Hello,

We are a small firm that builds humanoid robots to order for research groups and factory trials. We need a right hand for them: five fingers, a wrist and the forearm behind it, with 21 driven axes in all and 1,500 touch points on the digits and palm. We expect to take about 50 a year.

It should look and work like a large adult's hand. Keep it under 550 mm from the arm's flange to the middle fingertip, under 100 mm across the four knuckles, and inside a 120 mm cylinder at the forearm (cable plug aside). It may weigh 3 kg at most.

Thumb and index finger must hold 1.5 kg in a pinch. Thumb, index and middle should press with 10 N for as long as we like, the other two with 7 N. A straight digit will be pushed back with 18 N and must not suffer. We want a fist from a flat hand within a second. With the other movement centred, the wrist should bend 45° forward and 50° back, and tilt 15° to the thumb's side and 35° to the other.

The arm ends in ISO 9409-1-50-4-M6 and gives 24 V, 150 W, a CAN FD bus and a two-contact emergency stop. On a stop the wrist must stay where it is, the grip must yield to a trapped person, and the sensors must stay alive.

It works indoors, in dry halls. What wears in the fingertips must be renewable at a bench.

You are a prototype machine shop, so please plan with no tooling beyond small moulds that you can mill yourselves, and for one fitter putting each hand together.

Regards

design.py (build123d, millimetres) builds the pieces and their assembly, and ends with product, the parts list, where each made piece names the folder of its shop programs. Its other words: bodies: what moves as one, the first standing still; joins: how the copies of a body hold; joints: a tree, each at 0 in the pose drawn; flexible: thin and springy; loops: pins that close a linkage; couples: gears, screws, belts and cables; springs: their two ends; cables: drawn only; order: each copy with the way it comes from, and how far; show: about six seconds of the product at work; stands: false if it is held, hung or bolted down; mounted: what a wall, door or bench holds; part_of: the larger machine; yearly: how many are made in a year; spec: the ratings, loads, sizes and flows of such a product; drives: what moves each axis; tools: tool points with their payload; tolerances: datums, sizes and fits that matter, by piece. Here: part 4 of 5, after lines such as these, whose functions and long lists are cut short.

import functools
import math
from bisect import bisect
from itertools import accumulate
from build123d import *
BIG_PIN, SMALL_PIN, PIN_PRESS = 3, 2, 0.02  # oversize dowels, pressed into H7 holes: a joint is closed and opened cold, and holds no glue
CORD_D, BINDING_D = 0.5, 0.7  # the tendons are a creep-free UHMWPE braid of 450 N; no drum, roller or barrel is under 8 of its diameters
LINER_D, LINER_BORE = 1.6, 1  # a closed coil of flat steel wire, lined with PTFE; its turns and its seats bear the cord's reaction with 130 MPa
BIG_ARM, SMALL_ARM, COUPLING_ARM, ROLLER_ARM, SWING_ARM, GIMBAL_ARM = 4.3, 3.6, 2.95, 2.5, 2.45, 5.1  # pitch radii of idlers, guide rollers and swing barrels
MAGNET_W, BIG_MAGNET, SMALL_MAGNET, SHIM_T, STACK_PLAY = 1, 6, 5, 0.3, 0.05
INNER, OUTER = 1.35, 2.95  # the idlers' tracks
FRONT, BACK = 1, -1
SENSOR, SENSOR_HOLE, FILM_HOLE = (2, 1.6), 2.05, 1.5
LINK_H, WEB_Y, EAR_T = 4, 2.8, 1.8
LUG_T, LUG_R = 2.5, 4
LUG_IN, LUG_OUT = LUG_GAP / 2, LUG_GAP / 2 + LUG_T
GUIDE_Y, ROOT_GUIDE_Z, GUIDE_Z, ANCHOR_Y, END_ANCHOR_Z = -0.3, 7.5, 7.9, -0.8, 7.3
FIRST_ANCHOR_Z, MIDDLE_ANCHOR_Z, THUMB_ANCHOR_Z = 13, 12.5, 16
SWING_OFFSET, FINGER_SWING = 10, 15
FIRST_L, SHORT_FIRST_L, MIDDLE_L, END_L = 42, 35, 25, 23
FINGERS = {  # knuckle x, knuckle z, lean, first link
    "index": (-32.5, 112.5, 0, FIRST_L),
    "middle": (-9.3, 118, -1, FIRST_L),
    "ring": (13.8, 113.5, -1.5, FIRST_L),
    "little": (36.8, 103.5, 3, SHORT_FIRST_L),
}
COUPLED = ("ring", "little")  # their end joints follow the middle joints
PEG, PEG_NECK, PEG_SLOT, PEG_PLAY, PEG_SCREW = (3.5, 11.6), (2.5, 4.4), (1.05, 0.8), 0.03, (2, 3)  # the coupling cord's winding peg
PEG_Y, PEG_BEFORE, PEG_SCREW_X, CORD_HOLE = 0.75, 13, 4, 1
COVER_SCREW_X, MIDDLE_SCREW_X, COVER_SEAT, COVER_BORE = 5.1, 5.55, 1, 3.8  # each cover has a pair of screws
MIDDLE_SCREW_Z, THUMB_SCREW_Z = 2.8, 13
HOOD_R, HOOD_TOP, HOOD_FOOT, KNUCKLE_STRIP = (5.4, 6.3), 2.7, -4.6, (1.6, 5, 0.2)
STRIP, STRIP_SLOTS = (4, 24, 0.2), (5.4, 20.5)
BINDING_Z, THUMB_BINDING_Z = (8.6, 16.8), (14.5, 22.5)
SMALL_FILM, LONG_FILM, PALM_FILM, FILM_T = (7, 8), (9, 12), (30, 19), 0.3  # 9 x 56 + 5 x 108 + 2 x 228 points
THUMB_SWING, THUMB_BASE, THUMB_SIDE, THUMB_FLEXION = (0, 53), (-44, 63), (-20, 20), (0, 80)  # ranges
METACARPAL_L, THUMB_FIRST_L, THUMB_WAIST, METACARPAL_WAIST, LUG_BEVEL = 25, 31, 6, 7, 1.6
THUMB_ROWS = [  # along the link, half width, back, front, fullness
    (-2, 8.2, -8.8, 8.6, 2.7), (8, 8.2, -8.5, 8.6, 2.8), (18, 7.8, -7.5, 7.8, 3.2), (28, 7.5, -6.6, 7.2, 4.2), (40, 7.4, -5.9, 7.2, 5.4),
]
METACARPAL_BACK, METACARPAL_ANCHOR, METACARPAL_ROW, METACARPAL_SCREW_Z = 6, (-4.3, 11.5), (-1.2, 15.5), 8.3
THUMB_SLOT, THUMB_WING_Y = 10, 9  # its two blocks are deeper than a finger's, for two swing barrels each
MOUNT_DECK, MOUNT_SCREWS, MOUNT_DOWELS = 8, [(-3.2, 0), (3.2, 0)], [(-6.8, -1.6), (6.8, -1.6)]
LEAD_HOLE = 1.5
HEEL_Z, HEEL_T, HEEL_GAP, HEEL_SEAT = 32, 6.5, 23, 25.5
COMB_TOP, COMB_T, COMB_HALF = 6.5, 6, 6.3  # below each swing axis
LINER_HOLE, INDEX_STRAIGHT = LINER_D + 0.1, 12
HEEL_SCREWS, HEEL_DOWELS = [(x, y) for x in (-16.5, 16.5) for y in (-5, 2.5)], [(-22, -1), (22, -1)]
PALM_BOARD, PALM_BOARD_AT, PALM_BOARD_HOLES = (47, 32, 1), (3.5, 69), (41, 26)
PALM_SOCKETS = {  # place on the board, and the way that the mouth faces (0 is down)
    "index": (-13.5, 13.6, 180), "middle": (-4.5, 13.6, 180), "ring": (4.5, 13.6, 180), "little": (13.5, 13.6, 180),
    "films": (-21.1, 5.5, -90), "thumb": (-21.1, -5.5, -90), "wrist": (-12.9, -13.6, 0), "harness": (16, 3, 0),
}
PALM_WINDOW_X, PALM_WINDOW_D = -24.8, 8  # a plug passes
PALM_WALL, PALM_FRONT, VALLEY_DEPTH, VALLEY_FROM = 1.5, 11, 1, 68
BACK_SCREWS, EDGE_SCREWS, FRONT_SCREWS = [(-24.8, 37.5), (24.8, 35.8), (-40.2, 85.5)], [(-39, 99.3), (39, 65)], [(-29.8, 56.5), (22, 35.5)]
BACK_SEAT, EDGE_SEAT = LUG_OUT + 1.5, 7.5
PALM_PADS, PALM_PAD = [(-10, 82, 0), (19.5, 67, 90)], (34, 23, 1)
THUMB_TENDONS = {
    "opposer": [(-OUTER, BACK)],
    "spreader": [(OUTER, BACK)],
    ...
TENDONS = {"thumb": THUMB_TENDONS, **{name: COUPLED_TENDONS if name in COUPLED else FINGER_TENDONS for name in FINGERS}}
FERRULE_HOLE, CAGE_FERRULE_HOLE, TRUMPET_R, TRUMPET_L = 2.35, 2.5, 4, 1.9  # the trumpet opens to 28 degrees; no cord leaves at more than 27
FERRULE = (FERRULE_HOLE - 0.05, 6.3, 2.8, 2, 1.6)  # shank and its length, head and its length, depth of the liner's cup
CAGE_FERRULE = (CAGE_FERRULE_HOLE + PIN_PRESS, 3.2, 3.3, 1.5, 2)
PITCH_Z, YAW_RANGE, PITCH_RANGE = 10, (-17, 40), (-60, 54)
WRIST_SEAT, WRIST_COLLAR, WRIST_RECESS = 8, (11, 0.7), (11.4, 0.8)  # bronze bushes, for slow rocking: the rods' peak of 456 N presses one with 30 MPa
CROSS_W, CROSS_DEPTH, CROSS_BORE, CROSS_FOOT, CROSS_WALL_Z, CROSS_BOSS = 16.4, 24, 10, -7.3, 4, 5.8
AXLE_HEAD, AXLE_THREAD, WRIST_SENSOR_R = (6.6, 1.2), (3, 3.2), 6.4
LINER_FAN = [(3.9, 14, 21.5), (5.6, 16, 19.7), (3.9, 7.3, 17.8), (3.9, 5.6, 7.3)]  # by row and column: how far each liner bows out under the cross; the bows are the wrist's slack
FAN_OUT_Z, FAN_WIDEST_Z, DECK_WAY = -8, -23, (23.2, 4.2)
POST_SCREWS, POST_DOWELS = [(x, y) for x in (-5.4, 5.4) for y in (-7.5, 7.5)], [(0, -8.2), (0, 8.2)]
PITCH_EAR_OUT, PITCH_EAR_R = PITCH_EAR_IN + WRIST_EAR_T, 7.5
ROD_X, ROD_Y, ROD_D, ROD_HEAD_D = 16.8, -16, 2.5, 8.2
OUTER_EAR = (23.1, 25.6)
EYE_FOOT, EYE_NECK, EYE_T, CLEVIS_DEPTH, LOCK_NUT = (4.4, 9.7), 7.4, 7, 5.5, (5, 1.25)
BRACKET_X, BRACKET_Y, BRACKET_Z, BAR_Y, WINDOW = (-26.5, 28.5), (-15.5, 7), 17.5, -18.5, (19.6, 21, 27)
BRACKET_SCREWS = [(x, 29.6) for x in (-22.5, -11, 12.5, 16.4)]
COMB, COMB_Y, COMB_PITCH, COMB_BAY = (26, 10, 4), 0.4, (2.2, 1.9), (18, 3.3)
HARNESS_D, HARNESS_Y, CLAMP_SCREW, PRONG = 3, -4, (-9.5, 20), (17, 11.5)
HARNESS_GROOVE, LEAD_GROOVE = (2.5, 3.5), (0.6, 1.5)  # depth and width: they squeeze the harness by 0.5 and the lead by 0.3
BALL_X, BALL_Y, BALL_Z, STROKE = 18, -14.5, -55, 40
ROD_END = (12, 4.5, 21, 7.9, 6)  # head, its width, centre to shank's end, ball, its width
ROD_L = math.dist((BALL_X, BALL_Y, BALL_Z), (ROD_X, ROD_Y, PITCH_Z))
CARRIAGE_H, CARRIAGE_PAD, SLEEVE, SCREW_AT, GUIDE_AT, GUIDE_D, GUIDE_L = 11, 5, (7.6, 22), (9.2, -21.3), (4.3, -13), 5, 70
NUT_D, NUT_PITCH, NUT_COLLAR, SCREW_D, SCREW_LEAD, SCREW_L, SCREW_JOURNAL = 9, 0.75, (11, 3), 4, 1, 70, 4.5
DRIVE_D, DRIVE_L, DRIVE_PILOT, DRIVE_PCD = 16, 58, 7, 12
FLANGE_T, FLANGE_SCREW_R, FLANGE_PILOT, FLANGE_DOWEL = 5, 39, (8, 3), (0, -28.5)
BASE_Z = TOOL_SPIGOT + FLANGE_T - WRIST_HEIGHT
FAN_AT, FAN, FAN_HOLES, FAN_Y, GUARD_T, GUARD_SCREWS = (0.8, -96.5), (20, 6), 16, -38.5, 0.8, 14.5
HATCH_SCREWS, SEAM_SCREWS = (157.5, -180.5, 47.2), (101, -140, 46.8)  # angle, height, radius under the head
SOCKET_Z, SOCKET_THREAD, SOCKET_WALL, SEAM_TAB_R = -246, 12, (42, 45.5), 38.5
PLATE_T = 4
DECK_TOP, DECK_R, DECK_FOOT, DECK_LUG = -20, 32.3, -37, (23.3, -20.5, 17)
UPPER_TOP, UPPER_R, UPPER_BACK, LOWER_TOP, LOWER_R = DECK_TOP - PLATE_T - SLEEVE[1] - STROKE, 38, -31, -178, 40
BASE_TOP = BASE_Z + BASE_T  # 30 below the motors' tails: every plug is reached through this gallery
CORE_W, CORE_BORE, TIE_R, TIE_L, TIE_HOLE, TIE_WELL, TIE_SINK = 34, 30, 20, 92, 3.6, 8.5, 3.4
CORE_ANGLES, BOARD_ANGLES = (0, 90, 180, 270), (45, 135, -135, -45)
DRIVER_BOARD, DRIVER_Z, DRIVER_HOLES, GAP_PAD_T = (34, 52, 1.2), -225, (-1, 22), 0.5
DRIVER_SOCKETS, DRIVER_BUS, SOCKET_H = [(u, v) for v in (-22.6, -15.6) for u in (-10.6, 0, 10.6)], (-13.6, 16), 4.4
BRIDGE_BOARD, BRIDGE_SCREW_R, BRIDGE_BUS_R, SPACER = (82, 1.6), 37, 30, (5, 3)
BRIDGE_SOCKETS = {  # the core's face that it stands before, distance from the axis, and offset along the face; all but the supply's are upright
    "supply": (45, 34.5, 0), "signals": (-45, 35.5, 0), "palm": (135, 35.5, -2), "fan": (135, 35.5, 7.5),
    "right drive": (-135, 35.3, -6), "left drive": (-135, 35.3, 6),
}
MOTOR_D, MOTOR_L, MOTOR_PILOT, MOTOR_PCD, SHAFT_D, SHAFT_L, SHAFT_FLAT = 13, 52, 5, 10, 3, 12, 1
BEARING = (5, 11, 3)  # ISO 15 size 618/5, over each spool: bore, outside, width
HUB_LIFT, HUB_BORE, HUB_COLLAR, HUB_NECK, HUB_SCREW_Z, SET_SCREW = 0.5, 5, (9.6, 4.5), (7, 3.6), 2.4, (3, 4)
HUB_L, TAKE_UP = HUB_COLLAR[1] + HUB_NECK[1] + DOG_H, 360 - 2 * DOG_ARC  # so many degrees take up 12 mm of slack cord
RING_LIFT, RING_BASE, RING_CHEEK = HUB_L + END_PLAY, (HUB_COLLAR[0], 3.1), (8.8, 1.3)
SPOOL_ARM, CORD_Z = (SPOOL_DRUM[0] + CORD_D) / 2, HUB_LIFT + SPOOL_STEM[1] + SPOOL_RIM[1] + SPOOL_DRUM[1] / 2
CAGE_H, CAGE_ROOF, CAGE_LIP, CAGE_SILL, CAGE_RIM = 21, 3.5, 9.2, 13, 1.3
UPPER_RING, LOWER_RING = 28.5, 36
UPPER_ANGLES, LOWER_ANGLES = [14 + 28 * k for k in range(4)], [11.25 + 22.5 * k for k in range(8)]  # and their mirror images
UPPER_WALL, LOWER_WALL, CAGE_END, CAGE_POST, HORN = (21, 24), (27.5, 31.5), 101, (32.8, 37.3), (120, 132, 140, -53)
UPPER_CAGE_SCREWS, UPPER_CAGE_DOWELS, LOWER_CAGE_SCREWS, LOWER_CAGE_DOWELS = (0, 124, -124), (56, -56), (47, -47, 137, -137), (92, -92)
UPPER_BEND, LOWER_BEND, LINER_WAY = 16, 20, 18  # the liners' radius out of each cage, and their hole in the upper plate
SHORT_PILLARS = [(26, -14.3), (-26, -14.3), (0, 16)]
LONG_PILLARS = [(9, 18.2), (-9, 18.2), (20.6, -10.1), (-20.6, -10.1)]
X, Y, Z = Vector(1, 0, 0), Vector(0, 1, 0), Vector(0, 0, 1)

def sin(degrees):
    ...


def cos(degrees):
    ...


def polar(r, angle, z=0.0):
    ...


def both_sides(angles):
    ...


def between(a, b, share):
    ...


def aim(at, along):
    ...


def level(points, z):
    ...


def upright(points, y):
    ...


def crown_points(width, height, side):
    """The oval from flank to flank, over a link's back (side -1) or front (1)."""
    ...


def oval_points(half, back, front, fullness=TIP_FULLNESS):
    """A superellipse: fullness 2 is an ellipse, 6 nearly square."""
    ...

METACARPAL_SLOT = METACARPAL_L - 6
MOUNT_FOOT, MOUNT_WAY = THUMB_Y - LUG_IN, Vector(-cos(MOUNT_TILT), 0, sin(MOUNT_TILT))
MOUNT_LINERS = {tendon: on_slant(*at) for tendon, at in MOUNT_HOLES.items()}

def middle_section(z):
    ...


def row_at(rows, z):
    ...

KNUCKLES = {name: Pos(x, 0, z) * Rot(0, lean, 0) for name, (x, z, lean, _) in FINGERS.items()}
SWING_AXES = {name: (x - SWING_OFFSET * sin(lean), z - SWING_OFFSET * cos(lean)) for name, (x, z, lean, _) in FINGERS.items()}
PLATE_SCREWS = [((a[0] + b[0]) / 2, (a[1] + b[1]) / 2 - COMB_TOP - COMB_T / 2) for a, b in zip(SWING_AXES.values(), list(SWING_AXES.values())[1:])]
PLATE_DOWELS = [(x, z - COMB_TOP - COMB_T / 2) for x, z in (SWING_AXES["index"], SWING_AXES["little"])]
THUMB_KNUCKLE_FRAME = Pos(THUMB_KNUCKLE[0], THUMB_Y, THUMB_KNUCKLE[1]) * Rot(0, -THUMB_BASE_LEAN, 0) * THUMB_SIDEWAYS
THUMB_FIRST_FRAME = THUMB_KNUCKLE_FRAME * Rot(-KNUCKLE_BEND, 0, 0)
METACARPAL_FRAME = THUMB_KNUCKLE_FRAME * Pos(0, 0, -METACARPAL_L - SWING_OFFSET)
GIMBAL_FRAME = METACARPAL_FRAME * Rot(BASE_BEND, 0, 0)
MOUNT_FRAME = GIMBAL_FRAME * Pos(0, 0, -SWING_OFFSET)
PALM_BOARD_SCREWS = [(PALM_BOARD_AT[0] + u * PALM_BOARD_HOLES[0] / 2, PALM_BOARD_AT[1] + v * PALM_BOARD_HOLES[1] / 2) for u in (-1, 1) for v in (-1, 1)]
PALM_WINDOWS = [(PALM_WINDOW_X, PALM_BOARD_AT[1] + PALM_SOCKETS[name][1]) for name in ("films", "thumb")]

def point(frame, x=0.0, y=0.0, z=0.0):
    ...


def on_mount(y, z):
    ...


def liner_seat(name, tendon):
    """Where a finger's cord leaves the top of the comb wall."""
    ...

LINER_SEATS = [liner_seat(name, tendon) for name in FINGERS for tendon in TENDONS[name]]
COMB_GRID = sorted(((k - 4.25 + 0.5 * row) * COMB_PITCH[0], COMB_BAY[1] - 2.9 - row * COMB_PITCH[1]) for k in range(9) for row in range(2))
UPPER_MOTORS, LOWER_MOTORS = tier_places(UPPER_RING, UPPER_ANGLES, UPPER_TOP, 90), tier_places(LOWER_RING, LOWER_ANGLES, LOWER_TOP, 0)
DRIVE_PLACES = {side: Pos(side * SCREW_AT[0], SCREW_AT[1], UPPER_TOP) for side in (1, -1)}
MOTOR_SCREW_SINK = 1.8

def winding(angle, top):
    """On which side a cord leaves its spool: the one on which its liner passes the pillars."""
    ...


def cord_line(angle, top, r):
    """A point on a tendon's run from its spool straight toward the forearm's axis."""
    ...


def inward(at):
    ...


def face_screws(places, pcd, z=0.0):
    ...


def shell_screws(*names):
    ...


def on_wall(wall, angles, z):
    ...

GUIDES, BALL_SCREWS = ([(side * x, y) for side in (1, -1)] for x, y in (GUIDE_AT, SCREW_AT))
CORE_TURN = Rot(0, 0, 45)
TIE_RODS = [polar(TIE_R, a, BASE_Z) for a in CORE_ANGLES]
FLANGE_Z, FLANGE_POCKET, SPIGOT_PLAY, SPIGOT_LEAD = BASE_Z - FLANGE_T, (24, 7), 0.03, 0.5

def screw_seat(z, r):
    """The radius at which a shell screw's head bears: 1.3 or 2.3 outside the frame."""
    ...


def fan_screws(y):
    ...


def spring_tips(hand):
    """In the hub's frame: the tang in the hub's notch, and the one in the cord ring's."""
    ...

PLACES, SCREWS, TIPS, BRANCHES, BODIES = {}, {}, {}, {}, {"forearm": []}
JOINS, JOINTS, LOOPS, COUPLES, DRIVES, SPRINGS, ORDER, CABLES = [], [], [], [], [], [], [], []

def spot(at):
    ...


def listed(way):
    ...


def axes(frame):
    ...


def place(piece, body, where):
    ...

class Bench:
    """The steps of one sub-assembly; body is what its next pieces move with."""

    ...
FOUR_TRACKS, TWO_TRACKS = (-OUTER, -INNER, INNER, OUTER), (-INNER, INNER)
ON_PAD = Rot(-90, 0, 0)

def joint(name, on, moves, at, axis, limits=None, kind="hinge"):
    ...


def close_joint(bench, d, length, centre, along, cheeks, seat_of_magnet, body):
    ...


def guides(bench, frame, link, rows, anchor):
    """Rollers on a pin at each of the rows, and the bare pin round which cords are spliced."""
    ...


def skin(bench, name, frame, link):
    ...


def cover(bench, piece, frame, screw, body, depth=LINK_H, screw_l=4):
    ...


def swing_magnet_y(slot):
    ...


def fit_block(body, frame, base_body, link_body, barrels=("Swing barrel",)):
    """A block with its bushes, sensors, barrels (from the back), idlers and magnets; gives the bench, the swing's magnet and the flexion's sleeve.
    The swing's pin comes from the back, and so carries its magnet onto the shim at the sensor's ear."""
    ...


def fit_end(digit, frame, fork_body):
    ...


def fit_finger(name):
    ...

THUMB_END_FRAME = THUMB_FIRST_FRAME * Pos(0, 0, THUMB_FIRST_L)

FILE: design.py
def fit_thumb():
    x, _, z = axes(THUMB_FIRST_FRAME)
    gimbal, swing, base = fit_block("thumb gimbal", GIMBAL_FRAME, "palm", "thumb metacarpal", ("Gimbal barrel", "Swing barrel"))
    knuckle, side, flexion = fit_block("thumb block", THUMB_KNUCKLE_FRAME, "thumb metacarpal", "thumb first link", ("Swing barrel", "Wide barrel"))
    tip, end_sleeve = fit_end("thumb", THUMB_END_FRAME, "thumb first link")

    outer = Bench("thumb first", "thumb first link")
    first = outer.fit("Thumb link", THUMB_FIRST_FRAME)
    guides(outer, THUMB_FIRST_FRAME, first, {(GUIDE_Y, ROOT_GUIDE_Z): FOUR_TRACKS, (GUIDE_Y, THUMB_FIRST_L - GUIDE_Z): TWO_TRACKS}, (GUIDE_Y, THUMB_ANCHOR_Z))
    skin(outer, "Thumb pad", THUMB_FIRST_FRAME, first)
    outer.take(tip, z, 15)
    close_joint(outer, SMALL_PIN, 12, point(THUMB_END_FRAME), x, [first], end_sleeve, outer.body)
    outer.take(knuckle, -z, 15)
    close_joint(outer, BIG_PIN, 16, point(THUMB_FIRST_FRAME), x, [first], flexion, outer.body)

    _, across, along = axes(METACARPAL_FRAME)
    bench = Bench("thumb", "thumb metacarpal")
    link = bench.fit("Metacarpal", METACARPAL_FRAME)
    guides(bench, METACARPAL_FRAME, link, {(GUIDE_Y, ROOT_GUIDE_Z): FOUR_TRACKS, METACARPAL_ROW: FOUR_TRACKS}, METACARPAL_ANCHOR)
    bench.take(outer, along, 15)
    close_joint(bench, BIG_PIN, 18, point(METACARPAL_FRAME, 0, 0, METACARPAL_L), -across, [link], side, bench.body)
    bench.take(gimbal, -along, 15)
    close_joint(bench, BIG_PIN, 16, point(METACARPAL_FRAME), x, [link], base, bench.body)
    cover(bench, "Thumb cover", THUMB_FIRST_FRAME, (COVER_SCREW_X, THUMB_SCREW_Z), outer.body)
    cover(bench, "Metacarpal cover", METACARPAL_FRAME, (COVER_SCREW_X, METACARPAL_SCREW_Z), bench.body, METACARPAL_BACK, 3)
    bench.fit("Metacarpal cap", METACARPAL_FRAME, across, 10, glue=link)

    joint("thumb swing", "palm", "thumb gimbal", point(MOUNT_FRAME), -axes(MOUNT_FRAME)[1], THUMB_SWING)
    joint("thumb base", "thumb gimbal", bench.body, point(METACARPAL_FRAME), -x, THUMB_BASE)
    joint("thumb side swing", bench.body, "thumb block", point(METACARPAL_FRAME, 0, 0, METACARPAL_L), across, THUMB_SIDE)
    joint("thumb knuckle", "thumb block", outer.body, point(THUMB_FIRST_FRAME), -x, THUMB_FLEXION)
    joint("thumb end joint", outer.body, "thumb end link", point(THUMB_END_FRAME), -x, THUMB_FLEXION)
    return bench, swing


HERE = Location()
PALM_BOARD_Y = -LUG_OUT - 1


def fit_hand():
    bench = Bench("hand", "palm")
    frame = bench.fit("Palm frame", HERE)
    for at in sorted(LINER_SEATS, key=lambda at: at.Y):
        bench.fit("Ferrule", Pos(at - Z * COMB_T), [Z * -6.6, Y * 15], glue=frame)
    for at in upright(PALM_WINDOWS, -LUG_IN):
        bench.fit("Palm grommet", aim(at, Y), Y, 16, press=frame)
    bench.dowels(upright(PLATE_DOWELS, LUG_IN), Y, frame, LUG_T - 0.2)
    plate = bench.fit("Knuckle plate", HERE, Y, 10)
    bench.screws("ISO10642", 2.5, 8, upright(PLATE_SCREWS, LUG_OUT), Y)
    for name in FINGERS:
        finger, swing = fit_finger(name)
        bench.take(finger, axes(KNUCKLES[name])[2], 15)
        close_joint(bench, BIG_PIN, 16, upright([SWING_AXES[name]], 0)[0], -Y, [frame, plate], swing, "palm")
    bench.dowels(upright([on_mount(*at) for at in MOUNT_DOWELS], LUG_IN), Y, frame)
    stand = Bench("thumb mount", "palm")
    mount = stand.fit("Thumb mount", MOUNT_FRAME)
    for at in MOUNT_LINERS.values():
        stand.fit("Ferrule", MOUNT_FRAME * aim(at, MOUNT_WAY), point(MOUNT_FRAME) - point(MOUNT_FRAME, *MOUNT_WAY), 7, glue=mount)
    bench.take(stand, Y, 10)
    bench.screws("ISO4762", 2.5, 10, [point(MOUNT_FRAME, MOUNT_DECK + 2.6, y, z) for y, z in MOUNT_SCREWS], Y)
    for at in upright(PALM_BOARD_SCREWS, -LUG_OUT):
        bench.fit("Board washer", aim(at, -Y), -Y, 5)
    bench.fit("Palm board", Pos(PALM_BOARD_AT[0], PALM_BOARD_Y, PALM_BOARD_AT[1]) * Rot(90, 0, 0), -Y, 10)
    bench.screws("ISO7045", 2, 5, upright(PALM_BOARD_SCREWS, PALM_BOARD_Y - PALM_BOARD[2]), -Y)
    front = bench.fit("Palm cover", HERE, Y, 35)
    bench.screws("ISO10642", 2, 8, upright(FRONT_SCREWS, PALM_FRONT), Y)
    for x, z, turn in PALM_PADS:
        where = Pos(x, PALM_FRONT, z) * Rot(0, turn, 0) * ON_PAD
        bench.fit("Palm film", where * Pos(0, 0, -FILM_T), Y, 8, glue=front)
        bench.fit("Palm pad", where, Y, 8, glue=front)
    thumb, swing = fit_thumb()
    _, along, out = axes(MOUNT_FRAME)
    bench.take(thumb, out, 30)
    close_joint(bench, BIG_PIN, 18, point(MOUNT_FRAME), -along, [mount], swing, "palm")
    bench.fit("Back cover", HERE, -Y, 25)
    bench.screws("ISO7045", 2, 5, upright(BACK_SCREWS, -BACK_SEAT), -Y)
    bench.screws("TAPPING", 2.2, 13, upright(EDGE_SCREWS, -EDGE_SEAT), -Y)
    bench.fit("Thumb web", HERE, -X, 25, glue=front)
    return bench


def trunnion_frame(side):
    return Pos(side * ROD_X, ROD_Y, PITCH_Z) * Rot(math.degrees(math.atan2(BALL_Y - ROD_Y, PITCH_Z - BALL_Z)), 0, 0)


def rod_frame(side):
    """On the trunnion, with z up the rod."""
    return trunnion_frame(side) * Rot(0, -side * math.degrees(math.asin((BALL_X - ROD_X) / ROD_L)), 0)


SIDES = {1: "right", -1: "left"}


def fit_bracket():
    bench = Bench("bracket", "palm")
    bracket = bench.fit("Palm bracket", HERE)
    bench.bushes("Wrist bush", (0, 0, PITCH_Z), X, 2 * (PITCH_EAR_OUT - WRIST_RECESS[1]), bracket)
    for side in SIDES:
        bench.fit("Knuckle bush", aim((side * PITCH_EAR_OUT, ROD_Y, PITCH_Z), X * side), [X * side * 4, -Y * 10], press=bracket)
    bench.fit("Palm comb", Pos(0, 0, HEEL_Z - COMB[2]), Z, 8)
    bench.screws("ISO7045", 1.6, 3, upright(BRACKET_SCREWS, BRACKET_Y[0]), -Y)
    hand = fit_hand()
    bench.dowels(level(HEEL_DOWELS, HEEL_Z), Z, bracket)
    bench.take(hand, Z, 10)
    bench.screws("ISO4762", 3, 12, level(HEEL_SCREWS, HEEL_SEAT), -Z)
    for side, piece, face in ((1, "Harness clamp", BRACKET_X[1]), (-1, "Lead clamp", BRACKET_X[0])):
        bench.fit(piece, Pos(face, 0, 0), X * side, 10)
        bench.screws("ISO4762", 2.5, 8, [(face + side * 3, *CLAMP_SCREW)], X * side)
    return bench, bracket


def axles(bench, centre, along, reach, ear, body, ear_body):
    """Two shoulder screws through the bushes; the second carries the joint's magnet, with the sensor beside it on the ear."""
    for way in (along, -along):
        axle = bench.fit("Wrist axle", aim(Vector(centre) + way * reach, way), way, 10, body)
    bench.fit("Swing magnet", aim(Vector(centre) + way * (reach + AXLE_HEAD[1] + MAGNET_W / 2), way), way, 5, body, glue=axle)
    bench.fit("Angle sensor", aim(Vector(centre) + way * reach - Z * WRIST_SENSOR_R, way), way, 3, ear_body, glue=ear)


def fit_wrist():
    bench = Bench("wrist", "forearm")
    deck = bench.fit("Wrist deck", HERE)
    for at in level(BALL_SCREWS, DECK_TOP):
        bench.fit("Knuckle bush", Pos(at), Z, 6, press=deck)
    bench.dowels(level(POST_DOWELS, DECK_TOP), Z, deck)
    bench.fit("Wrist post", HERE, Z, 10)
    bench.screws("ISO10642", 2.5, 8, level(POST_SCREWS, DECK_TOP - PLATE_T), -Z)
    return bench


MOTORS = []  # angle, plate top, case, shaft


def spool_body(angle, top):
    return f"spool {1 + [(a, z) for z, angles in ((LOWER_TOP, LOWER_ANGLES), (UPPER_TOP, UPPER_ANGLES)) for a in both_sides(angles)].index((angle, top))}"


def fit_tier(bench, places, angles, top):
    hubs = {}
    for where, angle in zip(places, both_sides(angles)):
        body, face = spool_body(angle, top), where * Pos(0, 0, -PLATE_T)
        outward = Pos(point(where)) * Rot(0, 0, 90 - angle)  # the shaft's flat and the set screw look outward
        unit = [place("Gearmotor", "forearm", face), place("Gearmotor shaft", body, outward * Pos(0, 0, -PLATE_T))]
        bench.step(unit, -Z, SHAFT_L + 3)
        MOTORS.append([angle, top, *unit])
        hubs[body] = outward * Pos(0, 0, HUB_LIFT), winding(angle, top)
    bench.screws("ISO4762", 1.6, 5, face_screws(places, MOTOR_PCD, -MOTOR_SCREW_SINK), Z)
    for body, (frame, hand) in hubs.items():
        ring, driven, spool = f"{body} ring", frame * Pos(0, 0, RING_LIFT) * Rot(0, 0, -hand * TAKE_UP / 2), Bench(body, body)
        spool.fit("Spool", frame)
        spool.fit("Cord ring", driven, -Z, 16, ring)
        spring = spool.fit(f"{SIDES[hand].capitalize()} take-up spring", frame, -Z, 12)
        spool.fit("Spool hub", frame, -Z, 12)
        bench.take(spool, Z, 10)
        bench.screws("ISO4026", *SET_SCREW, [point(frame, SHAFT_FLAT + SET_SCREW[1], 0, HUB_SCREW_Z)], axes(frame)[0], body)
        joint(body, "forearm", body, point(driven), Z)
        joint(f"{body} take-up", body, ring, point(driven), Z * hand, (0, TAKE_UP))
        JOINTS[-1]["holds_by"] = "load"
        SPRINGS.append({"copy": spring, **{end: [on, spot(point(frame, *tip))] for end, on, tip in zip(("from", "to"), (body, ring), spring_tips(hand))}})


def fit_cage(piece, ring, angles, top, wall):
    bench = Bench(piece.lower(), "forearm")
    cage = bench.fit(piece, HERE)
    for a in both_sides(angles):
        at = cord_line(a, top, math.sqrt(wall[0] ** 2 - (CAGE_FERRULE[2] / 2) ** 2))
        bench.fit("Cage ferrule", aim(at, -inward(at)), inward(at), 6, press=cage)
        bench.bearing(polar(ring, a, top + CAGE_H - BEARING[2]), Z, cage, spool_body(a, top))
    return bench


def board_frame(angle):
    """On a face of the core, with z outward and y up the arm."""
    return Location(Plane(polar(CORE_W / 2, angle, DRIVER_Z), x_dir=polar(1, angle - 90), z_dir=polar(1, angle)))


BRIDGE_Z = BASE_TOP + SPACER[1]

def fit_base():
    bench = Bench("base", "forearm")
    bench.fit("Base", HERE)
    for a in CORE_ANGLES:
        bench.fit("Board spacer", Pos(polar(BRIDGE_SCREW_R, a, BASE_TOP)), Z, 5)
    bench.fit("Bridge board", Pos(0, 0, BRIDGE_Z) * CORE_TURN, Z, 10)
    bench.screws("ISO7045", 2.5, 10, [polar(BRIDGE_SCREW_R, a, BRIDGE_Z + BRIDGE_BOARD[1]) for a in CORE_ANGLES], Z)
    bench.fit("Core", CORE_TURN, Z, 15)
    for a in BOARD_ANGLES:
        frame, out = board_frame(a), polar(1, a)
        bench.fit("Gap pad", frame, out, 10)
        bench.fit("Driver board", frame * Pos(0, 0, GAP_PAD_T), out, 10)
        bench.screws("ISO7045", 2, 5, [point(frame, 0, v, GAP_PAD_T + DRIVER_BOARD[2]) for v in DRIVER_HOLES], out)
    return bench


def fit_lower_tier():
    bench = Bench("lower tier", "forearm")
    plate = bench.fit("Lower plate", HERE)
    for at in level(LONG_PILLARS, LOWER_TOP):
        bench.fit("Long pillar", Pos(at), Z, 5)
        bench.screws("ISO10642", 3, 10, [Vector(at) - Z * PLATE_T], -Z)
    fit_tier(bench, LOWER_MOTORS, LOWER_ANGLES, LOWER_TOP)
    bench.dowels(on_wall(LOWER_WALL, LOWER_CAGE_DOWELS, LOWER_TOP), Z, plate)
    bench.take(fit_cage("Lower cage", LOWER_RING, LOWER_ANGLES, LOWER_TOP, LOWER_WALL), Z, 95)
    bench.screws("ISO4762", 2.5, 25, on_wall(LOWER_WALL, LOWER_CAGE_SCREWS, LOWER_TOP + CAGE_H), Z)
    return bench


def fit_upper_tier():
    """Gives the bench, and each wrist drive's case, screw and nut."""
    bench = Bench("upper tier", "forearm")
    plate = bench.fit("Upper plate", HERE)
    for at in level(SHORT_PILLARS, UPPER_TOP):
        bench.fit("Short pillar", Pos(at), Z, 5)
        bench.screws("ISO4762", 3, 10, [Vector(at) - Z * PLATE_T], -Z)
    fit_tier(bench, UPPER_MOTORS, UPPER_ANGLES, UPPER_TOP)
    bench.dowels(on_wall(CAGE_POST, UPPER_CAGE_DOWELS, UPPER_TOP), Z, plate)
    units = {}
    for side, where in DRIVE_PLACES.items():
        face, name = where * Pos(0, 0, -PLATE_T), SIDES[side]
        units[side] = [place("Screw drive", "forearm", face), place("Ball screw", f"{name} screw", face),
                       place("Ball nut", f"{name} carriage", where * Pos(0, 0, BALL_Z - UPPER_TOP))]
        bench.step(units[side], -Y, 25)
    bench.screws("ISO4762", 2, 8, face_screws(DRIVE_PLACES.values(), DRIVE_PCD), Z)
    for at in level(GUIDES, UPPER_TOP - PLATE_T):
        bench.fit("Guide rod", Pos(at), Z, 10, glue=plate)
    return bench, units


def fit_carriage(side, unit):
    """The carriage and the rod end of one wrist drive; the nut is screwed up into it without leaving its screw."""
    name, ball = SIDES[side], Vector(side * BALL_X, BALL_Y, BALL_Z)
    bench = Bench(f"{name} carriage", f"{name} carriage")
    bench.fit("Carriage", Pos(0, 0, BALL_Z) * Rot(0, 90 - 90 * side, 0))
    bench.step([place("Rod end", f"{name} rod", rod_frame(side) * Pos(0, 0, -ROD_L)), place("Rod end ball", bench.body, aim(ball, X * side))], X * side, 10)
    bench.screws("ISO7380", 3, 10, [ball + X * (side * ROD_END[4] / 2)], X * side)
    joint(f"{name} slide", "forearm", bench.body, (side * GUIDE_AT[0], GUIDE_AT[1], BALL_Z), Z, (-STROKE / 2, STROKE / 2), "slide")
    joint(f"{name} screw", "forearm", f"{name} screw", (side * SCREW_AT[0], SCREW_AT[1], BALL_Z), Z)
    COUPLES.append({"follows": f"{name} screw", "drive": f"{name} slide", "ratio": -360 / SCREW_LEAD, "between": unit[1:], "unit": True})
    LOOPS.append({"between": [f"{name} rod", bench.body], "at": spot(ball), "axis": [1, 0, 0], "type": "ball"})
    return bench


def fit_front_shell():
    bench = Bench("front shell", "forearm")
    bench.fit("Front shell", HERE)
    bench.fit("Socket", aim((0, SOCKET_WALL[1], SOCKET_Z), -Y), Y, 12)
    bench.fit("Socket nut", aim((0, SOCKET_WALL[0], SOCKET_Z), -Y), -Y, 8)
    return bench


def fit_back_shell():
    bench, (x, z) = Bench("back shell", "forearm"), FAN_AT
    bench.fit("Back shell", HERE)
    fan = Bench("fan", "forearm")
    fan.fit("Fan guard", Pos(x, FAN_Y, z) * Rot(90, 0, 0))
    fan.fit("Fan", Pos(x, FAN_Y, z) * ON_PAD, Y, 8)
    fan.screws("ISO7045", 1.6, 6, fan_screws(FAN_Y - GUARD_T), -Y)
    bench.take(fan, Y, 45)
    bench.screws("TAPPING", 2.2, 4.5, [(x, FAN_Y, z + v * GUARD_SCREWS) for v in (-1, 1)], Y)
    return bench


def close_shell(bench, name):
    for z, r, a in shell_screws(name):
        radius, grip = screw_seat(z, r), 4.7 if r == CAGE_POST[1] else 3.7
        bench.screws("ISO4762", 2, round(radius - r + grip), [polar(radius, a, z)], polar(1, a))


def fit_all():
    bench = fit_base()
    bench.take(fit_lower_tier(), Z, 60)
    for at in TIE_RODS:  # with their nuts off, base, core and boards come out from below
        bench.fit("Tie rod", aim(at + Z * 0.3, -Z), -Z, TIE_L + 3)
        bench.fit("Tie nut", aim(at + Z * TIE_SINK, -Z), -Z, 6)
    upper, units = fit_upper_tier()
    bench.take(upper, Z, 60)
    bench.screws("ISO10642", 3, 10, level(LONG_PILLARS, UPPER_TOP), Z)
    bench.take(fit_cage("Upper cage", UPPER_RING, UPPER_ANGLES, UPPER_TOP, UPPER_WALL), Z, 70)
    bench.screws("ISO4762", 2.5, 25, on_wall(CAGE_POST, UPPER_CAGE_SCREWS, UPPER_TOP + CAGE_H), Z)
    for side in SIDES:
        bench.take(fit_carriage(side, units[side]), Z, 50)
    bench.take(fit_wrist(), Z, 25)
    bench.screws("ISO4762", 3, 20, level(SHORT_PILLARS[:2], DECK_TOP - PLATE_T), Z)
    bench.screws("ISO4762", 3, 25, level(SHORT_PILLARS[2:], DECK_TOP), Z)
    rods = {}
    for side, name in SIDES.items():
        rod, up = Bench(f"{name} rod", f"{name} rod"), axes(rod_frame(side))[2]
        rod.fit("Push rod", rod_frame(side) * Rot(0, 0, 90 - 90 * side))
        rods[side] = rod.fit("Rod eye", rod_frame(side), up, 6)
        rod.fit("Lock nut", rod_frame(side) * Pos(0, 0, ROD_END[2] - ROD_L), -up, 12)
        bench.take(rod, up, 15)

    gimbal = Bench("cross", "cross")
    cross = gimbal.fit("Wrist cross", HERE)
    gimbal.bushes("Wrist bush", (0, 0, 0), Y, CROSS_DEPTH - 2 * WRIST_RECESS[1], cross)
    bench.take(gimbal, Z, 20)
    axles(bench, (0, 0, 0), -Y, CROSS_DEPTH / 2, cross, "forearm", "cross")
    hand, bracket = fit_bracket()
    bench.take(hand, Z, 20)
    axles(bench, (0, 0, PITCH_Z), X, PITCH_EAR_OUT, bracket, "cross", "palm")
    joint("wrist yaw", "forearm", "cross", (0, 0, 0), Y, YAW_RANGE)
    joint("wrist pitch", "cross", "palm", (0, 0, PITCH_Z), -X, PITCH_RANGE)
    for side, name in SIDES.items():
        centre, out, across = point(rod_frame(side)), X * side, axes(rod_frame(side))[1]
        bench.fit("Trunnion", trunnion_frame(side) * Rot(0, 90 * side, 0), out, 22, f"{name} trunnion")
        bench.fit("Trunnion bush", aim((side * OUTER_EAR[0], ROD_Y, PITCH_Z), out), out, 6, "palm", glue=bracket)
        bench.fit("Eye pin", aim(centre - across * (EYE_T / 2), -across), -across, 12, f"{name} rod", press=rods[side])
        joint(f"{name} trunnion", "palm", f"{name} trunnion", centre, X, (-70, 70))
        joint(f"{name} rod", f"{name} trunnion", f"{name} rod", centre, across, (-42, 22))
    # 11 mN m x 6.6 on a 1 mm lead gives each nut 380 N, and 340 N after its guide. The rods' arm falls from 16 mm to 6.6 at full extension,
    # where that is still 4.5 N m. The brakes close without power. Each motor moves its carriage, and so both axes
    # As in a human wrist, the controller narrows the pitch beyond 20 degrees of yaw: to 42 each way at 30, and to -18 to 30 at 40.
    # Further out the bracket or a rod would meet the post.
    for name, other, side in (("wrist yaw", "wrist pitch", 1), ("wrist pitch", "wrist yaw", -1)):
        DRIVES.append({"joint": name, "by": units[side][:2], "rated": 3.75, "peak": 6, "speed": 120, "brake": True, "with": other})

    bench.take(fit_front_shell(), Y, 65)
    close_shell(bench, "front")
    bench.fit("Hatch", HERE, -Y, 25)
    close_shell(bench, "hatch")
    bench.take(fit_back_shell(), -Y, 55)
    close_shell(bench, "back")
    for (angle, z, r), length in ((HATCH_SCREWS, 6.5), (SEAM_SCREWS, 9.5)):
        for a in (angle, -angle):
            bench.screws("TAPPING", 2.2, length, [polar(r, a, z)], polar(1, a))
    flange = Bench("flange", "forearm")
    flange.dowels([(*FLANGE_DOWEL, BASE_Z)], Z, flange.fit("Arm flange", HERE), 2)
    bench.take(flange, -Z, 10)
    bench.screws("ISO4762", 4, 10, [polar(FLANGE_SCREW_R, a, FLANGE_Z) for a in BOARD_ANGLES], -Z)
    ORDER.extend(bench.steps)


fit_all()


# ---------------------------------------------------------------- Tendons and leads
def cable(d, finish, through):
    """through: (body, point) or (body, point, direction); a direction left out follows the neighbours."""
    points = [Vector(step[1]) for step in through]
    legs = [(b - a).normalized() for a, b in zip(points, points[1:])]
    ways = [Vector(step[2]) if len(step) > 2 else a + b for step, a, b in zip(through, [legs[0], *legs], [*legs, legs[-1]])]
    CABLES.append({"d": d, "finish": finish, "through": [[step[0], spot(at), listed(way.normalized())] for step, at, way in zip(through, points, ways)]})
    return [(step[0], at, way) for step, at, way in zip(through, points, ways)]


def taut(frame, stations):
    """A cord's way in the frame's y-z plane, round stations of (body before, body after, centre, radius); a positive radius is passed on the pad's side."""
    _, y, z = axes(frame)
    spans = []
    for (_, body, a, from_r), (next_body, _, b, to_r) in zip(stations, stations[1:]):
        u, v = (b - a).dot(y), (b - a).dot(z)
        slant = math.degrees(math.atan2(u, v) - math.asin((from_r - to_r) / math.hypot(u, v)))
        start, end = (at + (y * cos(slant) - z * sin(slant)) * r for at, r in ((a, from_r), (b, to_r)))
        way = (end - start).normalized()
        spans += [(body, start + way * 0.3, way), (next_body, end - way * 0.3, way)]
    return spans


def fixed(body, at, r=0.0):
    return body, body, at, r


def idler_arm(digit, number, track):
    if number == 0 or digit == "thumb" and number == 1:
        return BIG_ARM
    return COUPLING_ARM if digit in COUPLED and number == 1 and track < 0 else SMALL_ARM


def digit_chain(digit):
    """For each flexion joint: the bodies before and after it, the frame of the link after it, and that link's anchor pin."""
    tip = (ANCHOR_Y, END_ANCHOR_Z)
    if digit == "thumb":
        return [("thumb gimbal", "thumb metacarpal", METACARPAL_FRAME, METACARPAL_ANCHOR),
                ("thumb block", "thumb first link", THUMB_FIRST_FRAME, (GUIDE_Y, THUMB_ANCHOR_Z)), ("thumb first link", "thumb end link", THUMB_END_FRAME, tip)]
    root, length = KNUCKLES[digit], FINGERS[digit][3]
    bodies = [f"{digit} {part}" for part in ("block", "first link", "middle link", "end link")]
    return list(zip(bodies, bodies[1:], [root * Pos(0, 0, z) for z in (0, length, length + MIDDLE_L)], [(GUIDE_Y, FIRST_ANCHOR_Z), (GUIDE_Y, MIDDLE_ANCHOR_Z), tip]))


def across_joints(digit, route, first=0):
    """The stations of a cord: each joint's idler, the rollers that keep a flexor on it, and the pin round which the cord is spliced."""
    stations = []
    for number, (track, side) in enumerate(route, first):
        before, after, frame, anchor = digit_chain(digit)[number]
        roller = lambda body, x, z: fixed(body, point(frame, x, GUIDE_Y, z), -ROLLER_ARM)
        last, tip, arm = number == first + len(route) - 1, after.endswith("end link"), idler_arm(digit, number, track)
        if before == "thumb block":
            stations.append(fixed("thumb metacarpal", point(METACARPAL_FRAME, track, *METACARPAL_ROW), ROLLER_ARM))
        elif side == FRONT and before.endswith("link"):
            stations.append(roller(before, track, -GUIDE_Z))
        stations.append((before, after, point(frame, track), side * arm))
        if last and after == "thumb metacarpal":  # straight into its eye, behind the rollers
            return [*stations, fixed(after, point(frame, track, anchor[0], anchor[1] - SMALL_PIN / 2))]
        if last and side == BACK and after.endswith("middle link"):  # it ends between the tracks, out of the others' way
            track = 0
        if not tip and (side == FRONT or last):
            stations.append(roller(after, track, ROOT_GUIDE_Z if arm == BIG_ARM else GUIDE_Z))
        if last:
            stations.append(fixed(after, point(frame, track, *anchor), (SMALL_PIN + CORD_D) / 2 * BACK))
    return stations


def past_swing(run, body, frame, track, arm):
    """Lays a cord round the barrel on a block's swing pin, unless it passes clear. It takes the shortest way, and so finds its own place along the barrel."""
    k = next(k for k, step in enumerate(run) if step[0] == body)
    (before, start, _), (_, end, _) = run[k - 1:k + 1]
    y, centre, side = axes(frame)[1], point(frame, 0, 0, -SWING_OFFSET), math.copysign(1, track)
    a, b = (at - y * (at - centre).dot(y) for at in (start, end))
    if side * (b - a).normalized().cross(a - centre).dot(y) > arm:
        return run
    _, (_, on, _), (_, off, _), _ = taut(frame * Rot(0, 0, -90), [fixed(before, a), (before, body, centre, side * arm), fixed(body, b)])
    along = list(accumulate((q - p).length for p, q in ((a, on), (on, off), (off, b))))
    on, off = (at + between(start - a, end - b, s / along[-1]) for at, s in zip((on, off), along))
    return [*run[:k - 1], (before, start, on - start), (before, on, on - start), (body, off, end - off), (body, end, end - off), *run[k + 1:]]


def from_ferrule(digit, tendon, wall, way, body, frame, arm):
    """From the throat of a ferrule over its trumpet, past the swing's barrel and across the joints."""
    route, throat = TENDONS[digit][tendon], wall + way * (FERRULE[1] - TRUMPET_L)
    spans = taut(frame, [fixed("palm", throat + way * (TRUMPET_L / 2)), *across_joints(digit, route)])
    (_, start, onward), *run = past_swing(spans, body, frame, route[0][0], arm)
    return [("palm", throat, way), ("palm", start + onward.normalized() * 0.6, onward), *run]


def ferrule_seat(digit, tendon):
    """Where a ferrule's head bears, and the way that it points."""
    if digit == "thumb":
        return point(MOUNT_FRAME, *MOUNT_LINERS[tendon]), point(MOUNT_FRAME, *MOUNT_WAY) - point(MOUNT_FRAME)
    return liner_seat(digit, tendon) - Z * COMB_T, Z


def finger_run(name, tendon):
    return from_ferrule(name, tendon, *ferrule_seat(name, tendon), f"{name} block", KNUCKLES[name], SWING_ARM)


def thumb_run(tendon):
    """Opposer and spreader take the gimbal's barrel, the two flexors the wide one of the side swing."""
    route = THUMB_TENDONS[tendon]
    run = from_ferrule("thumb", tendon, *ferrule_seat("thumb", tendon), "thumb gimbal", GIMBAL_FRAME, SWING_ARM if route[1:] else GIMBAL_ARM)
    for track, side in route[1:2]:
        run = past_swing(run, "thumb block", THUMB_KNUCKLE_FRAME, track, BIG_ARM if side == FRONT else SWING_ARM)
    return run


def arm_liner(angle, top, column, row):
    """From a spool's cage in one wide bend to the forearm's middle, out in a bow through the deck, and up between the post's cheeks into the cross."""
    side, way = math.copysign(1, angle), inward(cord_line(angle, top, 1))
    wall, bend = (UPPER_WALL[0], UPPER_BEND) if top == UPPER_TOP else (LOWER_WALL[0], LOWER_BEND)
    head = wall - CAGE_FERRULE[3]
    run = [(cord_line(angle, top, head + CAGE_FERRULE[4] - 0.1), way), (cord_line(angle, top, head), way), (cord_line(angle, top, head - bend) + Z * bend, Z)]
    if top == LOWER_TOP:
        run.append((run[-1][0] + Z * (UPPER_TOP + CORD_Z - run[-1][0].Z), Z))
    bundle = Vector(side * (column + 0.5), row - 1.5) * (LINER_D + 0.05)
    reach, neck = LINER_FAN[row][column], abs(bundle.X) + 2.4
    if reach > neck + 2:
        neck += 0.12 * (reach - neck)
        run.append((Vector(side * between(neck, reach, 0.45), bundle.Y, FAN_WIDEST_Z - 14), Vector(side * (reach - neck), 0, 19)))
    run += [(Vector(side * reach, bundle.Y, FAN_WIDEST_Z), Z), (Vector(side * neck, bundle.Y, FAN_OUT_Z), Vector(side * (neck - reach - 1), 0, 14))]
    return [*[("forearm", *step) for step in run], ("cross", bundle + Z * 3, Z)]


def palm_liner(digit, tendon, x, y):
    """It fans out above the cross, and runs through the comb in the bracket, or its bay, into a ferrule's cup."""
    *_, head, cup = FERRULE
    wall, way = ferrule_seat(digit, tendon)
    if digit == "thumb":
        run = [("palm", (x, y, WINDOW[1] + 0.5), (0, 0.15, 1))]
    else:
        straight = INDEX_STRAIGHT if digit == "index" else 0  # past the thumb's mount
        run = [("palm", (0.38 * x, y, PITCH_Z + 4), (0.02 * x, 0, 1)), ("palm", (0.8 * x, y, WINDOW[1] + 0.5), (0.055 * x, 0, 1)),
               *[("palm", (x, y, z), Z) for z in (HEEL_Z - COMB[2], HEEL_Z + straight)]]
    return [*run, ("palm", wall - way * (head + 0.2), way), ("palm", wall - way * (head - cup), way)]


# A gearhead bears 0.35 N m, and 0.53 for seconds; on the drum's 2.25 mm that is 156 N. Liner, trumpet, idlers and rollers leave 119 N at a knuckle, 106 N at a middle joint and 94 N at an end joint.
# 16,500 rpm through 168:1 wind in 23 mm of cord a second: 308 degrees a second at a knuckle, and 202 at a coupled middle joint, whose extensor also crosses the end joint.
# Pushed back harder, a straight digit lies on its metal stops.
FINGER_DRIVES = {  # tendon: its joint, one that it shares, moment arm, rated torque
    "first flexor": ("swing", "knuckle", 3.6, 0.62), "first extensor": ("knuckle", "swing", -BIG_ARM, 1),
    "middle extensor": ("middle joint", "knuckle", -SMALL_ARM, 0.5), "end flexor": ("end joint", "middle joint", SMALL_ARM, 0.2),
    "end extensor": ("end joint", None, -SMALL_ARM, None),
}
COUPLED_DRIVES = {
    "first flexor": ("swing", "knuckle", -3.6, 0.5), "crossed flexor": ("knuckle", "middle joint", -BIG_ARM, 0.66),
    "middle flexor": ("middle joint", "knuckle", SMALL_ARM, 0.46), "end extensor": ("middle joint", None, -SMALL_ARM - COUPLING_ARM, None),
}
THUMB_DRIVES = {
    "opposer": ("swing", "base", GIMBAL_ARM, 0.58), "spreader": ("base", "swing", -BIG_ARM, 0.97), "first flexor": ("side swing", "knuckle", -BIG_ARM, 0.46),
    "first extensor": ("knuckle", "side swing", -BIG_ARM, 0.69), "end flexor": ("end joint", "knuckle", SMALL_ARM, 0.24),
    "end extensor": ("end joint", None, -SMALL_ARM, None),
}
BUNDLE = {  # column and row in each side's bundle, for the motors from the palm's side round to the back; row 3 is the thumb's
    LOWER_TOP: [(0, 2), (1, 2), (1, 1), (2, 1), (2, 0), (1, 0), (0, 1), (0, 0)], UPPER_TOP: [(0, 3), (1, 3), (2, 3), (2, 2)],
}


def lay_tendons():
    tendons = [(digit, tendon) for digit in TENDONS for tendon in TENDONS[digit]]
    slots = []
    for k, (angle, top, *_) in enumerate(MOTORS):
        column, row = BUNDLE[top][(UPPER_ANGLES if top == UPPER_TOP else LOWER_ANGLES).index(abs(angle))]
        slots.append((row < 3, math.copysign(column + 0.5, angle), row, column, k))
    bay = [((k - 2.5) * (LINER_D + 0.05), COMB_BAY[1] + LINER_D / 2) for k in range(len(THUMB_TENDONS))]
    for (digit, tendon), (*_, row, column, k), comb in zip(tendons, sorted(slots), [*bay, *COMB_GRID]):
        angle, top, case, shaft = MOTORS[k]
        liner = [*arm_liner(angle, top, column, row), *palm_liner(digit, tendon, *comb)]
        start = (spool_body(angle, top), cord_line(angle, top, UPPER_RING if top == UPPER_TOP else LOWER_RING), liner[0][2])
        cable(LINER_D, "stainless steel", liner)
        cable(CORD_D, "white plastic", [start, *liner, *(thumb_run(tendon) if digit == "thumb" else finger_run(digit, tendon))])
        name, shared, arm, rated = (THUMB_DRIVES if digit == "thumb" else COUPLED_DRIVES if digit in COUPLED else FINGER_DRIVES)[tendon]
        COUPLES.append({"follows": spool_body(angle, top), "drive": f"{digit} {name}", "ratio": round(winding(angle, top) * arm / SPOOL_ARM, 2), "cable": True})
        if rated:
            DRIVES.append({"joint": f"{digit} {name}", "by": [case, shaft], "rated": rated, "peak": round(1.5 * rated, 2),
                           "speed": 200 if digit == "thumb" or digit in COUPLED and name == "middle joint" else 250, "brake": False, "with": f"{digit} {shared}"})
    for name in COUPLED:  # a cord from the winding peg bends the end joint with the middle joint; the end extensor keeps it taut
        pins = ((PEG_Y, PEG_BEFORE, (PEG_NECK[0] + CORD_D) / 2), (GUIDE_Y, GUIDE_Z, ROLLER_ARM))
        start = [fixed(f"{name} first link", point(KNUCKLES[name], 0, y, FINGERS[name][3] - back), -r) for y, back, r in pins]
        cable(CORD_D, "white plastic", taut(KNUCKLES[name], [*start, *across_joints(name, [(-INNER, BACK), (INNER, FRONT)], 1)]))


def binding(body, frame, z, skin):
    """A turn of cord round a link's cover and pad."""
    loop = [Vector(x, y, z) + Vector(x, y).normalized() * (BINDING_D / 2) for x, y in skin]
    cable(BINDING_D, "white plastic", [(body, point(frame, *at)) for at in (*loop, between(loop[-1], loop[0], 0.9))])


def bent(body, corners, r):
    """A run of straights, with a bend of radius r at each corner."""
    corners = [Vector(c) for c in corners]
    legs = [(b - a).normalized() for a, b in zip(corners, corners[1:])]
    run = [(body, corners[0], legs[0])]
    for corner, before, after in zip(corners[1:], legs, legs[1:]):
        reach = r * math.tan(math.radians(before.get_angle(after)) / 2)
        run += [(body, corner - before * reach, before), (body, corner + after * reach, after)]
    run.append((body, corners[-1], legs[-1]))
    return [run[0], *[step for last, step in zip(run, run[1:]) if (step[1] - last[1]).length > 0.3]]


def palm_socket(name, ahead=0.0):
    u, v, facing = PALM_SOCKETS[name]
    return Vector(PALM_BOARD_AT[0] + u, PALM_BOARD_Y - PALM_BOARD[2] - 0.9, PALM_BOARD_AT[1] + v) + Vector(sin(facing), 0, -cos(facing)) * (1.8 + ahead)


def through_window(name, y):
    """From the palm's inside, through the frame's floor, to a socket."""
    mouth = palm_socket(name)
    return [Vector(PALM_WINDOW_X, y, mouth.Z), Vector(PALM_WINDOW_X, mouth.Y, mouth.Z), mouth]


FLEX_D, SENSOR_LEAD, MOTOR_LEAD, BUS_LEAD = 0.6, 0.9, 1.2, 2  # a digit's is a bought six-core micro cable for continuous flexing, with a pigtail to its plug
AMBER, RED, DARK = "#c8902a plastic", "#b03020 plastic", "black rubber"


def loose_turn(before, after, frame, side, magnet):
    """A digit's lead makes one loose turn round each joint's magnet, between the idlers. Like a clock spring it takes up the joint's travel by its radius."""
    _, y, z = axes(frame)
    r = magnet / 2 + 1.2
    return [(before if a < 180 else after, point(frame, FLEX_D * (a / 360 - 0.5), side * r * cos(a), r * sin(a)), z * cos(a) - y * (side * sin(a))) for a in range(0, 361, 90)]


def digit_circuit(digit, *trunks):
    """Each sensor's cores run in the nearest trunk as far as their tab."""
    trunks = [cable(FLEX_D, AMBER, through) for through in trunks]
    for tab in BRANCHES[digit]:
        gap = lambda pair: (pair[0][pair[1]][1] + pair[0][pair[1]][2].normalized() * 3 - tab[0][1]).length
        trunk, k = min(((trunk, k) for trunk in trunks for k in range(1, len(trunk))), key=gap)
        cable(0.3, AMBER, [*trunk[:k + 1], *tab])

def lay_hand_leads():
    for name, (_, _, _, length) in FINGERS.items():
        root, first, second = KNUCKLES[name], f"{name} first link", f"{name} middle link"
        middle, end, (_, front, up) = root * Pos(0, 0, length), root * Pos(0, 0, length + MIDDLE_L), axes(root)
        for z in BINDING_Z:
            _, width, height = middle_section(z)
            binding(second, middle, z, [*crown_points(width, 2.4, FRONT), (-width / 2, 0), *crown_points(width, height, BACK)[::-1], (width / 2, 0)])
        strip_in, strip_out = (point(middle, 0, 0.35 - LINK_H - middle_section(z)[2], z + 0.4) for z in STRIP_SLOTS)
        block, last = f"{name} block", f"{name} end link"
        on_hood = -HOOD_R[1] - KNUCKLE_STRIP[2] - FLEX_D / 2
        to_strip = [
            ("palm", palm_socket(name), Z), ("palm", point(root, 0, -LUG_OUT - 0.6, -11), Z), ("palm", point(root, 0, -LUG_OUT - 0.6, -7), Z), (block, point(root, 0, on_hood, -3.4), up),
            (block, point(root, 0, on_hood, -0.9), up), (block, point(root, 0, -HOOD_R[0], LEAD_HOLE / 2), front + up * 0.3), *loose_turn(block, first, root, BACK, BIG_MAGNET)[1:], *[(first, point(root, 0, -3.7, z), up) for z in (ROOT_GUIDE_Z, FIRST_ANCHOR_Z, length - GUIDE_Z - 4, length - GUIDE_Z)],
            *loose_turn(first, second, middle, BACK, SMALL_MAGNET), (second, point(middle, 0, -3.7, 3.7), up), (second, strip_in, -front)]
        to_tip = [(second, strip_out, front), (second, point(middle, 0, -3.7, STRIP_SLOTS[1] + 2.6), up), *loose_turn(second, last, end, BACK, SMALL_MAGNET),
                  (last, point(end, 0, -1.3, 3.9), front + up * 0.5), (last, point(end, 0, 0.6, 5.3)), (last, point(end, 0, 1.1, END_ANCHOR_Z - 0.7), up)]
        digit_circuit(name, to_strip, to_tip)
    for z in THUMB_BINDING_Z:
        binding("thumb first link", THUMB_FIRST_FRAME, z, oval_points(*row_at(THUMB_ROWS, z))[::2])
    magnet_y = swing_magnet_y(THUMB_SLOT)
    on_mount_at = lambda x, z: point(MOUNT_FRAME, x, magnet_y + 1, z)
    under_web = lambda body, frame, *heights: [(body, point(frame, 0, WEB_Y - 0.5, z), axes(frame)[2]) for z in heights]
    round_wall = [on_mount_at(x, z) for x, z in ((13, -15.5), (1.6, -15.5), (-2.2, -9.3), (4.2, -5))]
    digit_circuit("thumb", [
        *bent("palm", [*through_window("thumb", 3)[::-1], Vector(-10, 3, 58), *round_wall], 2.2),
        *loose_turn("palm", "thumb gimbal", MOUNT_FRAME * Pos(0, magnet_y, 0) * Rot(0, 0, -90), FRONT, BIG_MAGNET),
        ("thumb gimbal", point(GIMBAL_FRAME, 2.2, magnet_y, -6.3)), ("thumb gimbal", point(GIMBAL_FRAME, 0.1, 3.5, -3.8)),
        *loose_turn("thumb gimbal", "thumb metacarpal", METACARPAL_FRAME, FRONT, BIG_MAGNET), *under_web("thumb metacarpal", METACARPAL_FRAME, ROOT_GUIDE_Z - 0.5, METACARPAL_SLOT - 1),
        ("thumb block", point(THUMB_KNUCKLE_FRAME, 1.8, magnet_y, -SWING_OFFSET - 3.6)), ("thumb block", point(THUMB_KNUCKLE_FRAME, 3.7, magnet_y, -SWING_OFFSET), axes(THUMB_KNUCKLE_FRAME)[2]),
        ("thumb block", point(THUMB_KNUCKLE_FRAME, 2, magnet_y, -6.4)), ("thumb block", point(THUMB_KNUCKLE_FRAME, 0.1, 3.5, -3.8)),
        *loose_turn("thumb block", "thumb first link", THUMB_KNUCKLE_FRAME, FRONT, BIG_MAGNET), *under_web("thumb first link", THUMB_FIRST_FRAME, ROOT_GUIDE_Z - 0.5, 11, THUMB_FIRST_L - GUIDE_Z + 0.5),
        *loose_turn("thumb first link", "thumb end link", THUMB_END_FRAME, FRONT, SMALL_MAGNET), ("thumb end link", point(THUMB_END_FRAME, 0, 2.4, 3.4)),
        ("thumb end link", point(THUMB_END_FRAME, 0, 1.3, END_ANCHOR_Z - 0.7))])
    behind_cover, films = LUG_IN + 1, [Vector(x, PALM_FRONT - FILM_T - 0.2, z) for x, z, _ in PALM_PADS]
    for film, way in zip(films, ([], [(2, behind_cover, 72)])):
        cable(SENSOR_LEAD, AMBER, bent("palm", [film, (film.X, behind_cover, film.Z), *way, *through_window("films", behind_cover)], 2.7))
    groove, mouth = BRACKET_X[0] - LEAD_GROOVE[0] / 2, palm_socket("wrist")
    wrist_lead = cable(SENSOR_LEAD, DARK, [
        ("cross", (-1.2, CROSS_DEPTH / 2 + 0.8, -WRIST_SENSOR_R), -X), ("cross", (-10, CROSS_DEPTH / 2 + 0.4, -5)), ("cross", (-13, 6, -0.5)),
        ("palm", (-PITCH_EAR_OUT - 3.4, 0, PITCH_Z - WRIST_SENSOR_R)), ("palm", (-20, -3.5, 6), -X), ("palm", (groove, HARNESS_Y, 12.5), Z),
        ("palm", (groove, HARNESS_Y, HEEL_Z - 0.5), Z), ("palm", (-29.2, -5.5, 37)), ("palm", (-30.6, -9.3, 42)), ("palm", (-24, -11, 45)),
        ("palm", mouth + Vector(-4, 0, -5), X), ("palm", mouth, Z)])
    cable(0.3, DARK, [("palm", (-PITCH_EAR_OUT - SENSOR[1] - 0.1, 0, PITCH_Z - WRIST_SENSOR_R), -X), *wrist_lead[4:]])


def bridge_socket(name, aside=0.0, ahead=0.0, high=SOCKET_H):
    face, r, along = BRIDGE_SOCKETS[name]
    return point(Rot(0, 0, -face), along + aside, r + ahead, BRIDGE_Z + BRIDGE_BOARD[1] + high)


LEAD_DROPS, LEAD_R = dict(zip(UPPER_ANGLES, (22.5, 45, 111, 114))), 43.7  # where the upper motors' leads pass the lower tier
GALLERY_Z, SPAN_Z = LOWER_TOP - PLATE_T - MOTOR_L, LOWER_TOP + CAGE_H + 4


def motor_lead(angle, top):
    """From a motor's tail down into the gallery, and straight into its driver board."""
    side, tail = math.copysign(1, angle), top - PLATE_T - MOTOR_L - 0.1
    if top == UPPER_TOP:
        drop, z = side * LEAD_DROPS[abs(angle)], tail - 5.5
        board = min(BOARD_ANGLES, key=lambda a: abs(a - drop))
        u, v = DRIVER_SOCKETS[1 + 3 * (UPPER_ANGLES.index(abs(angle)) % 2)]
        way_round = [polar(LEAD_R - 5, between(angle, drop, 0.5), z)] if abs(drop - angle) > 20 else []
        run = [polar(UPPER_RING, angle, tail), polar(UPPER_RING, angle, z), *way_round, polar(LEAD_R, drop, z), polar(LEAD_R, drop, DRIVER_Z + v)]
    else:
        board = min(BOARD_ANGLES, key=lambda a: abs(a - angle))
        u, v = DRIVER_SOCKETS[(0 if angle > board else 2) + 3 * (abs(angle - board) < 20)]
        run = [polar(LOWER_RING, angle, tail), polar(LOWER_RING, angle, DRIVER_Z + v)]
    plug = [point(board_frame(board), u, v, GAP_PAD_T + DRIVER_BOARD[2] + SOCKET_H + high) for high in (4.5, 0)]
    cable(MOTOR_LEAD, RED, bent("forearm", [*run, *plug], 3 * MOTOR_LEAD))


def down_the_back(x, mouth):
    """Between the two hindmost motors, and through the gallery to an upright socket."""
    return [(x, -LEAD_R, SPAN_Z), (x, -LEAD_R, SPAN_Z - 10), (x, -40.5, LOWER_TOP - 22), (x, -40.5, GALLERY_Z - 6), mouth + Z * 7, mouth]
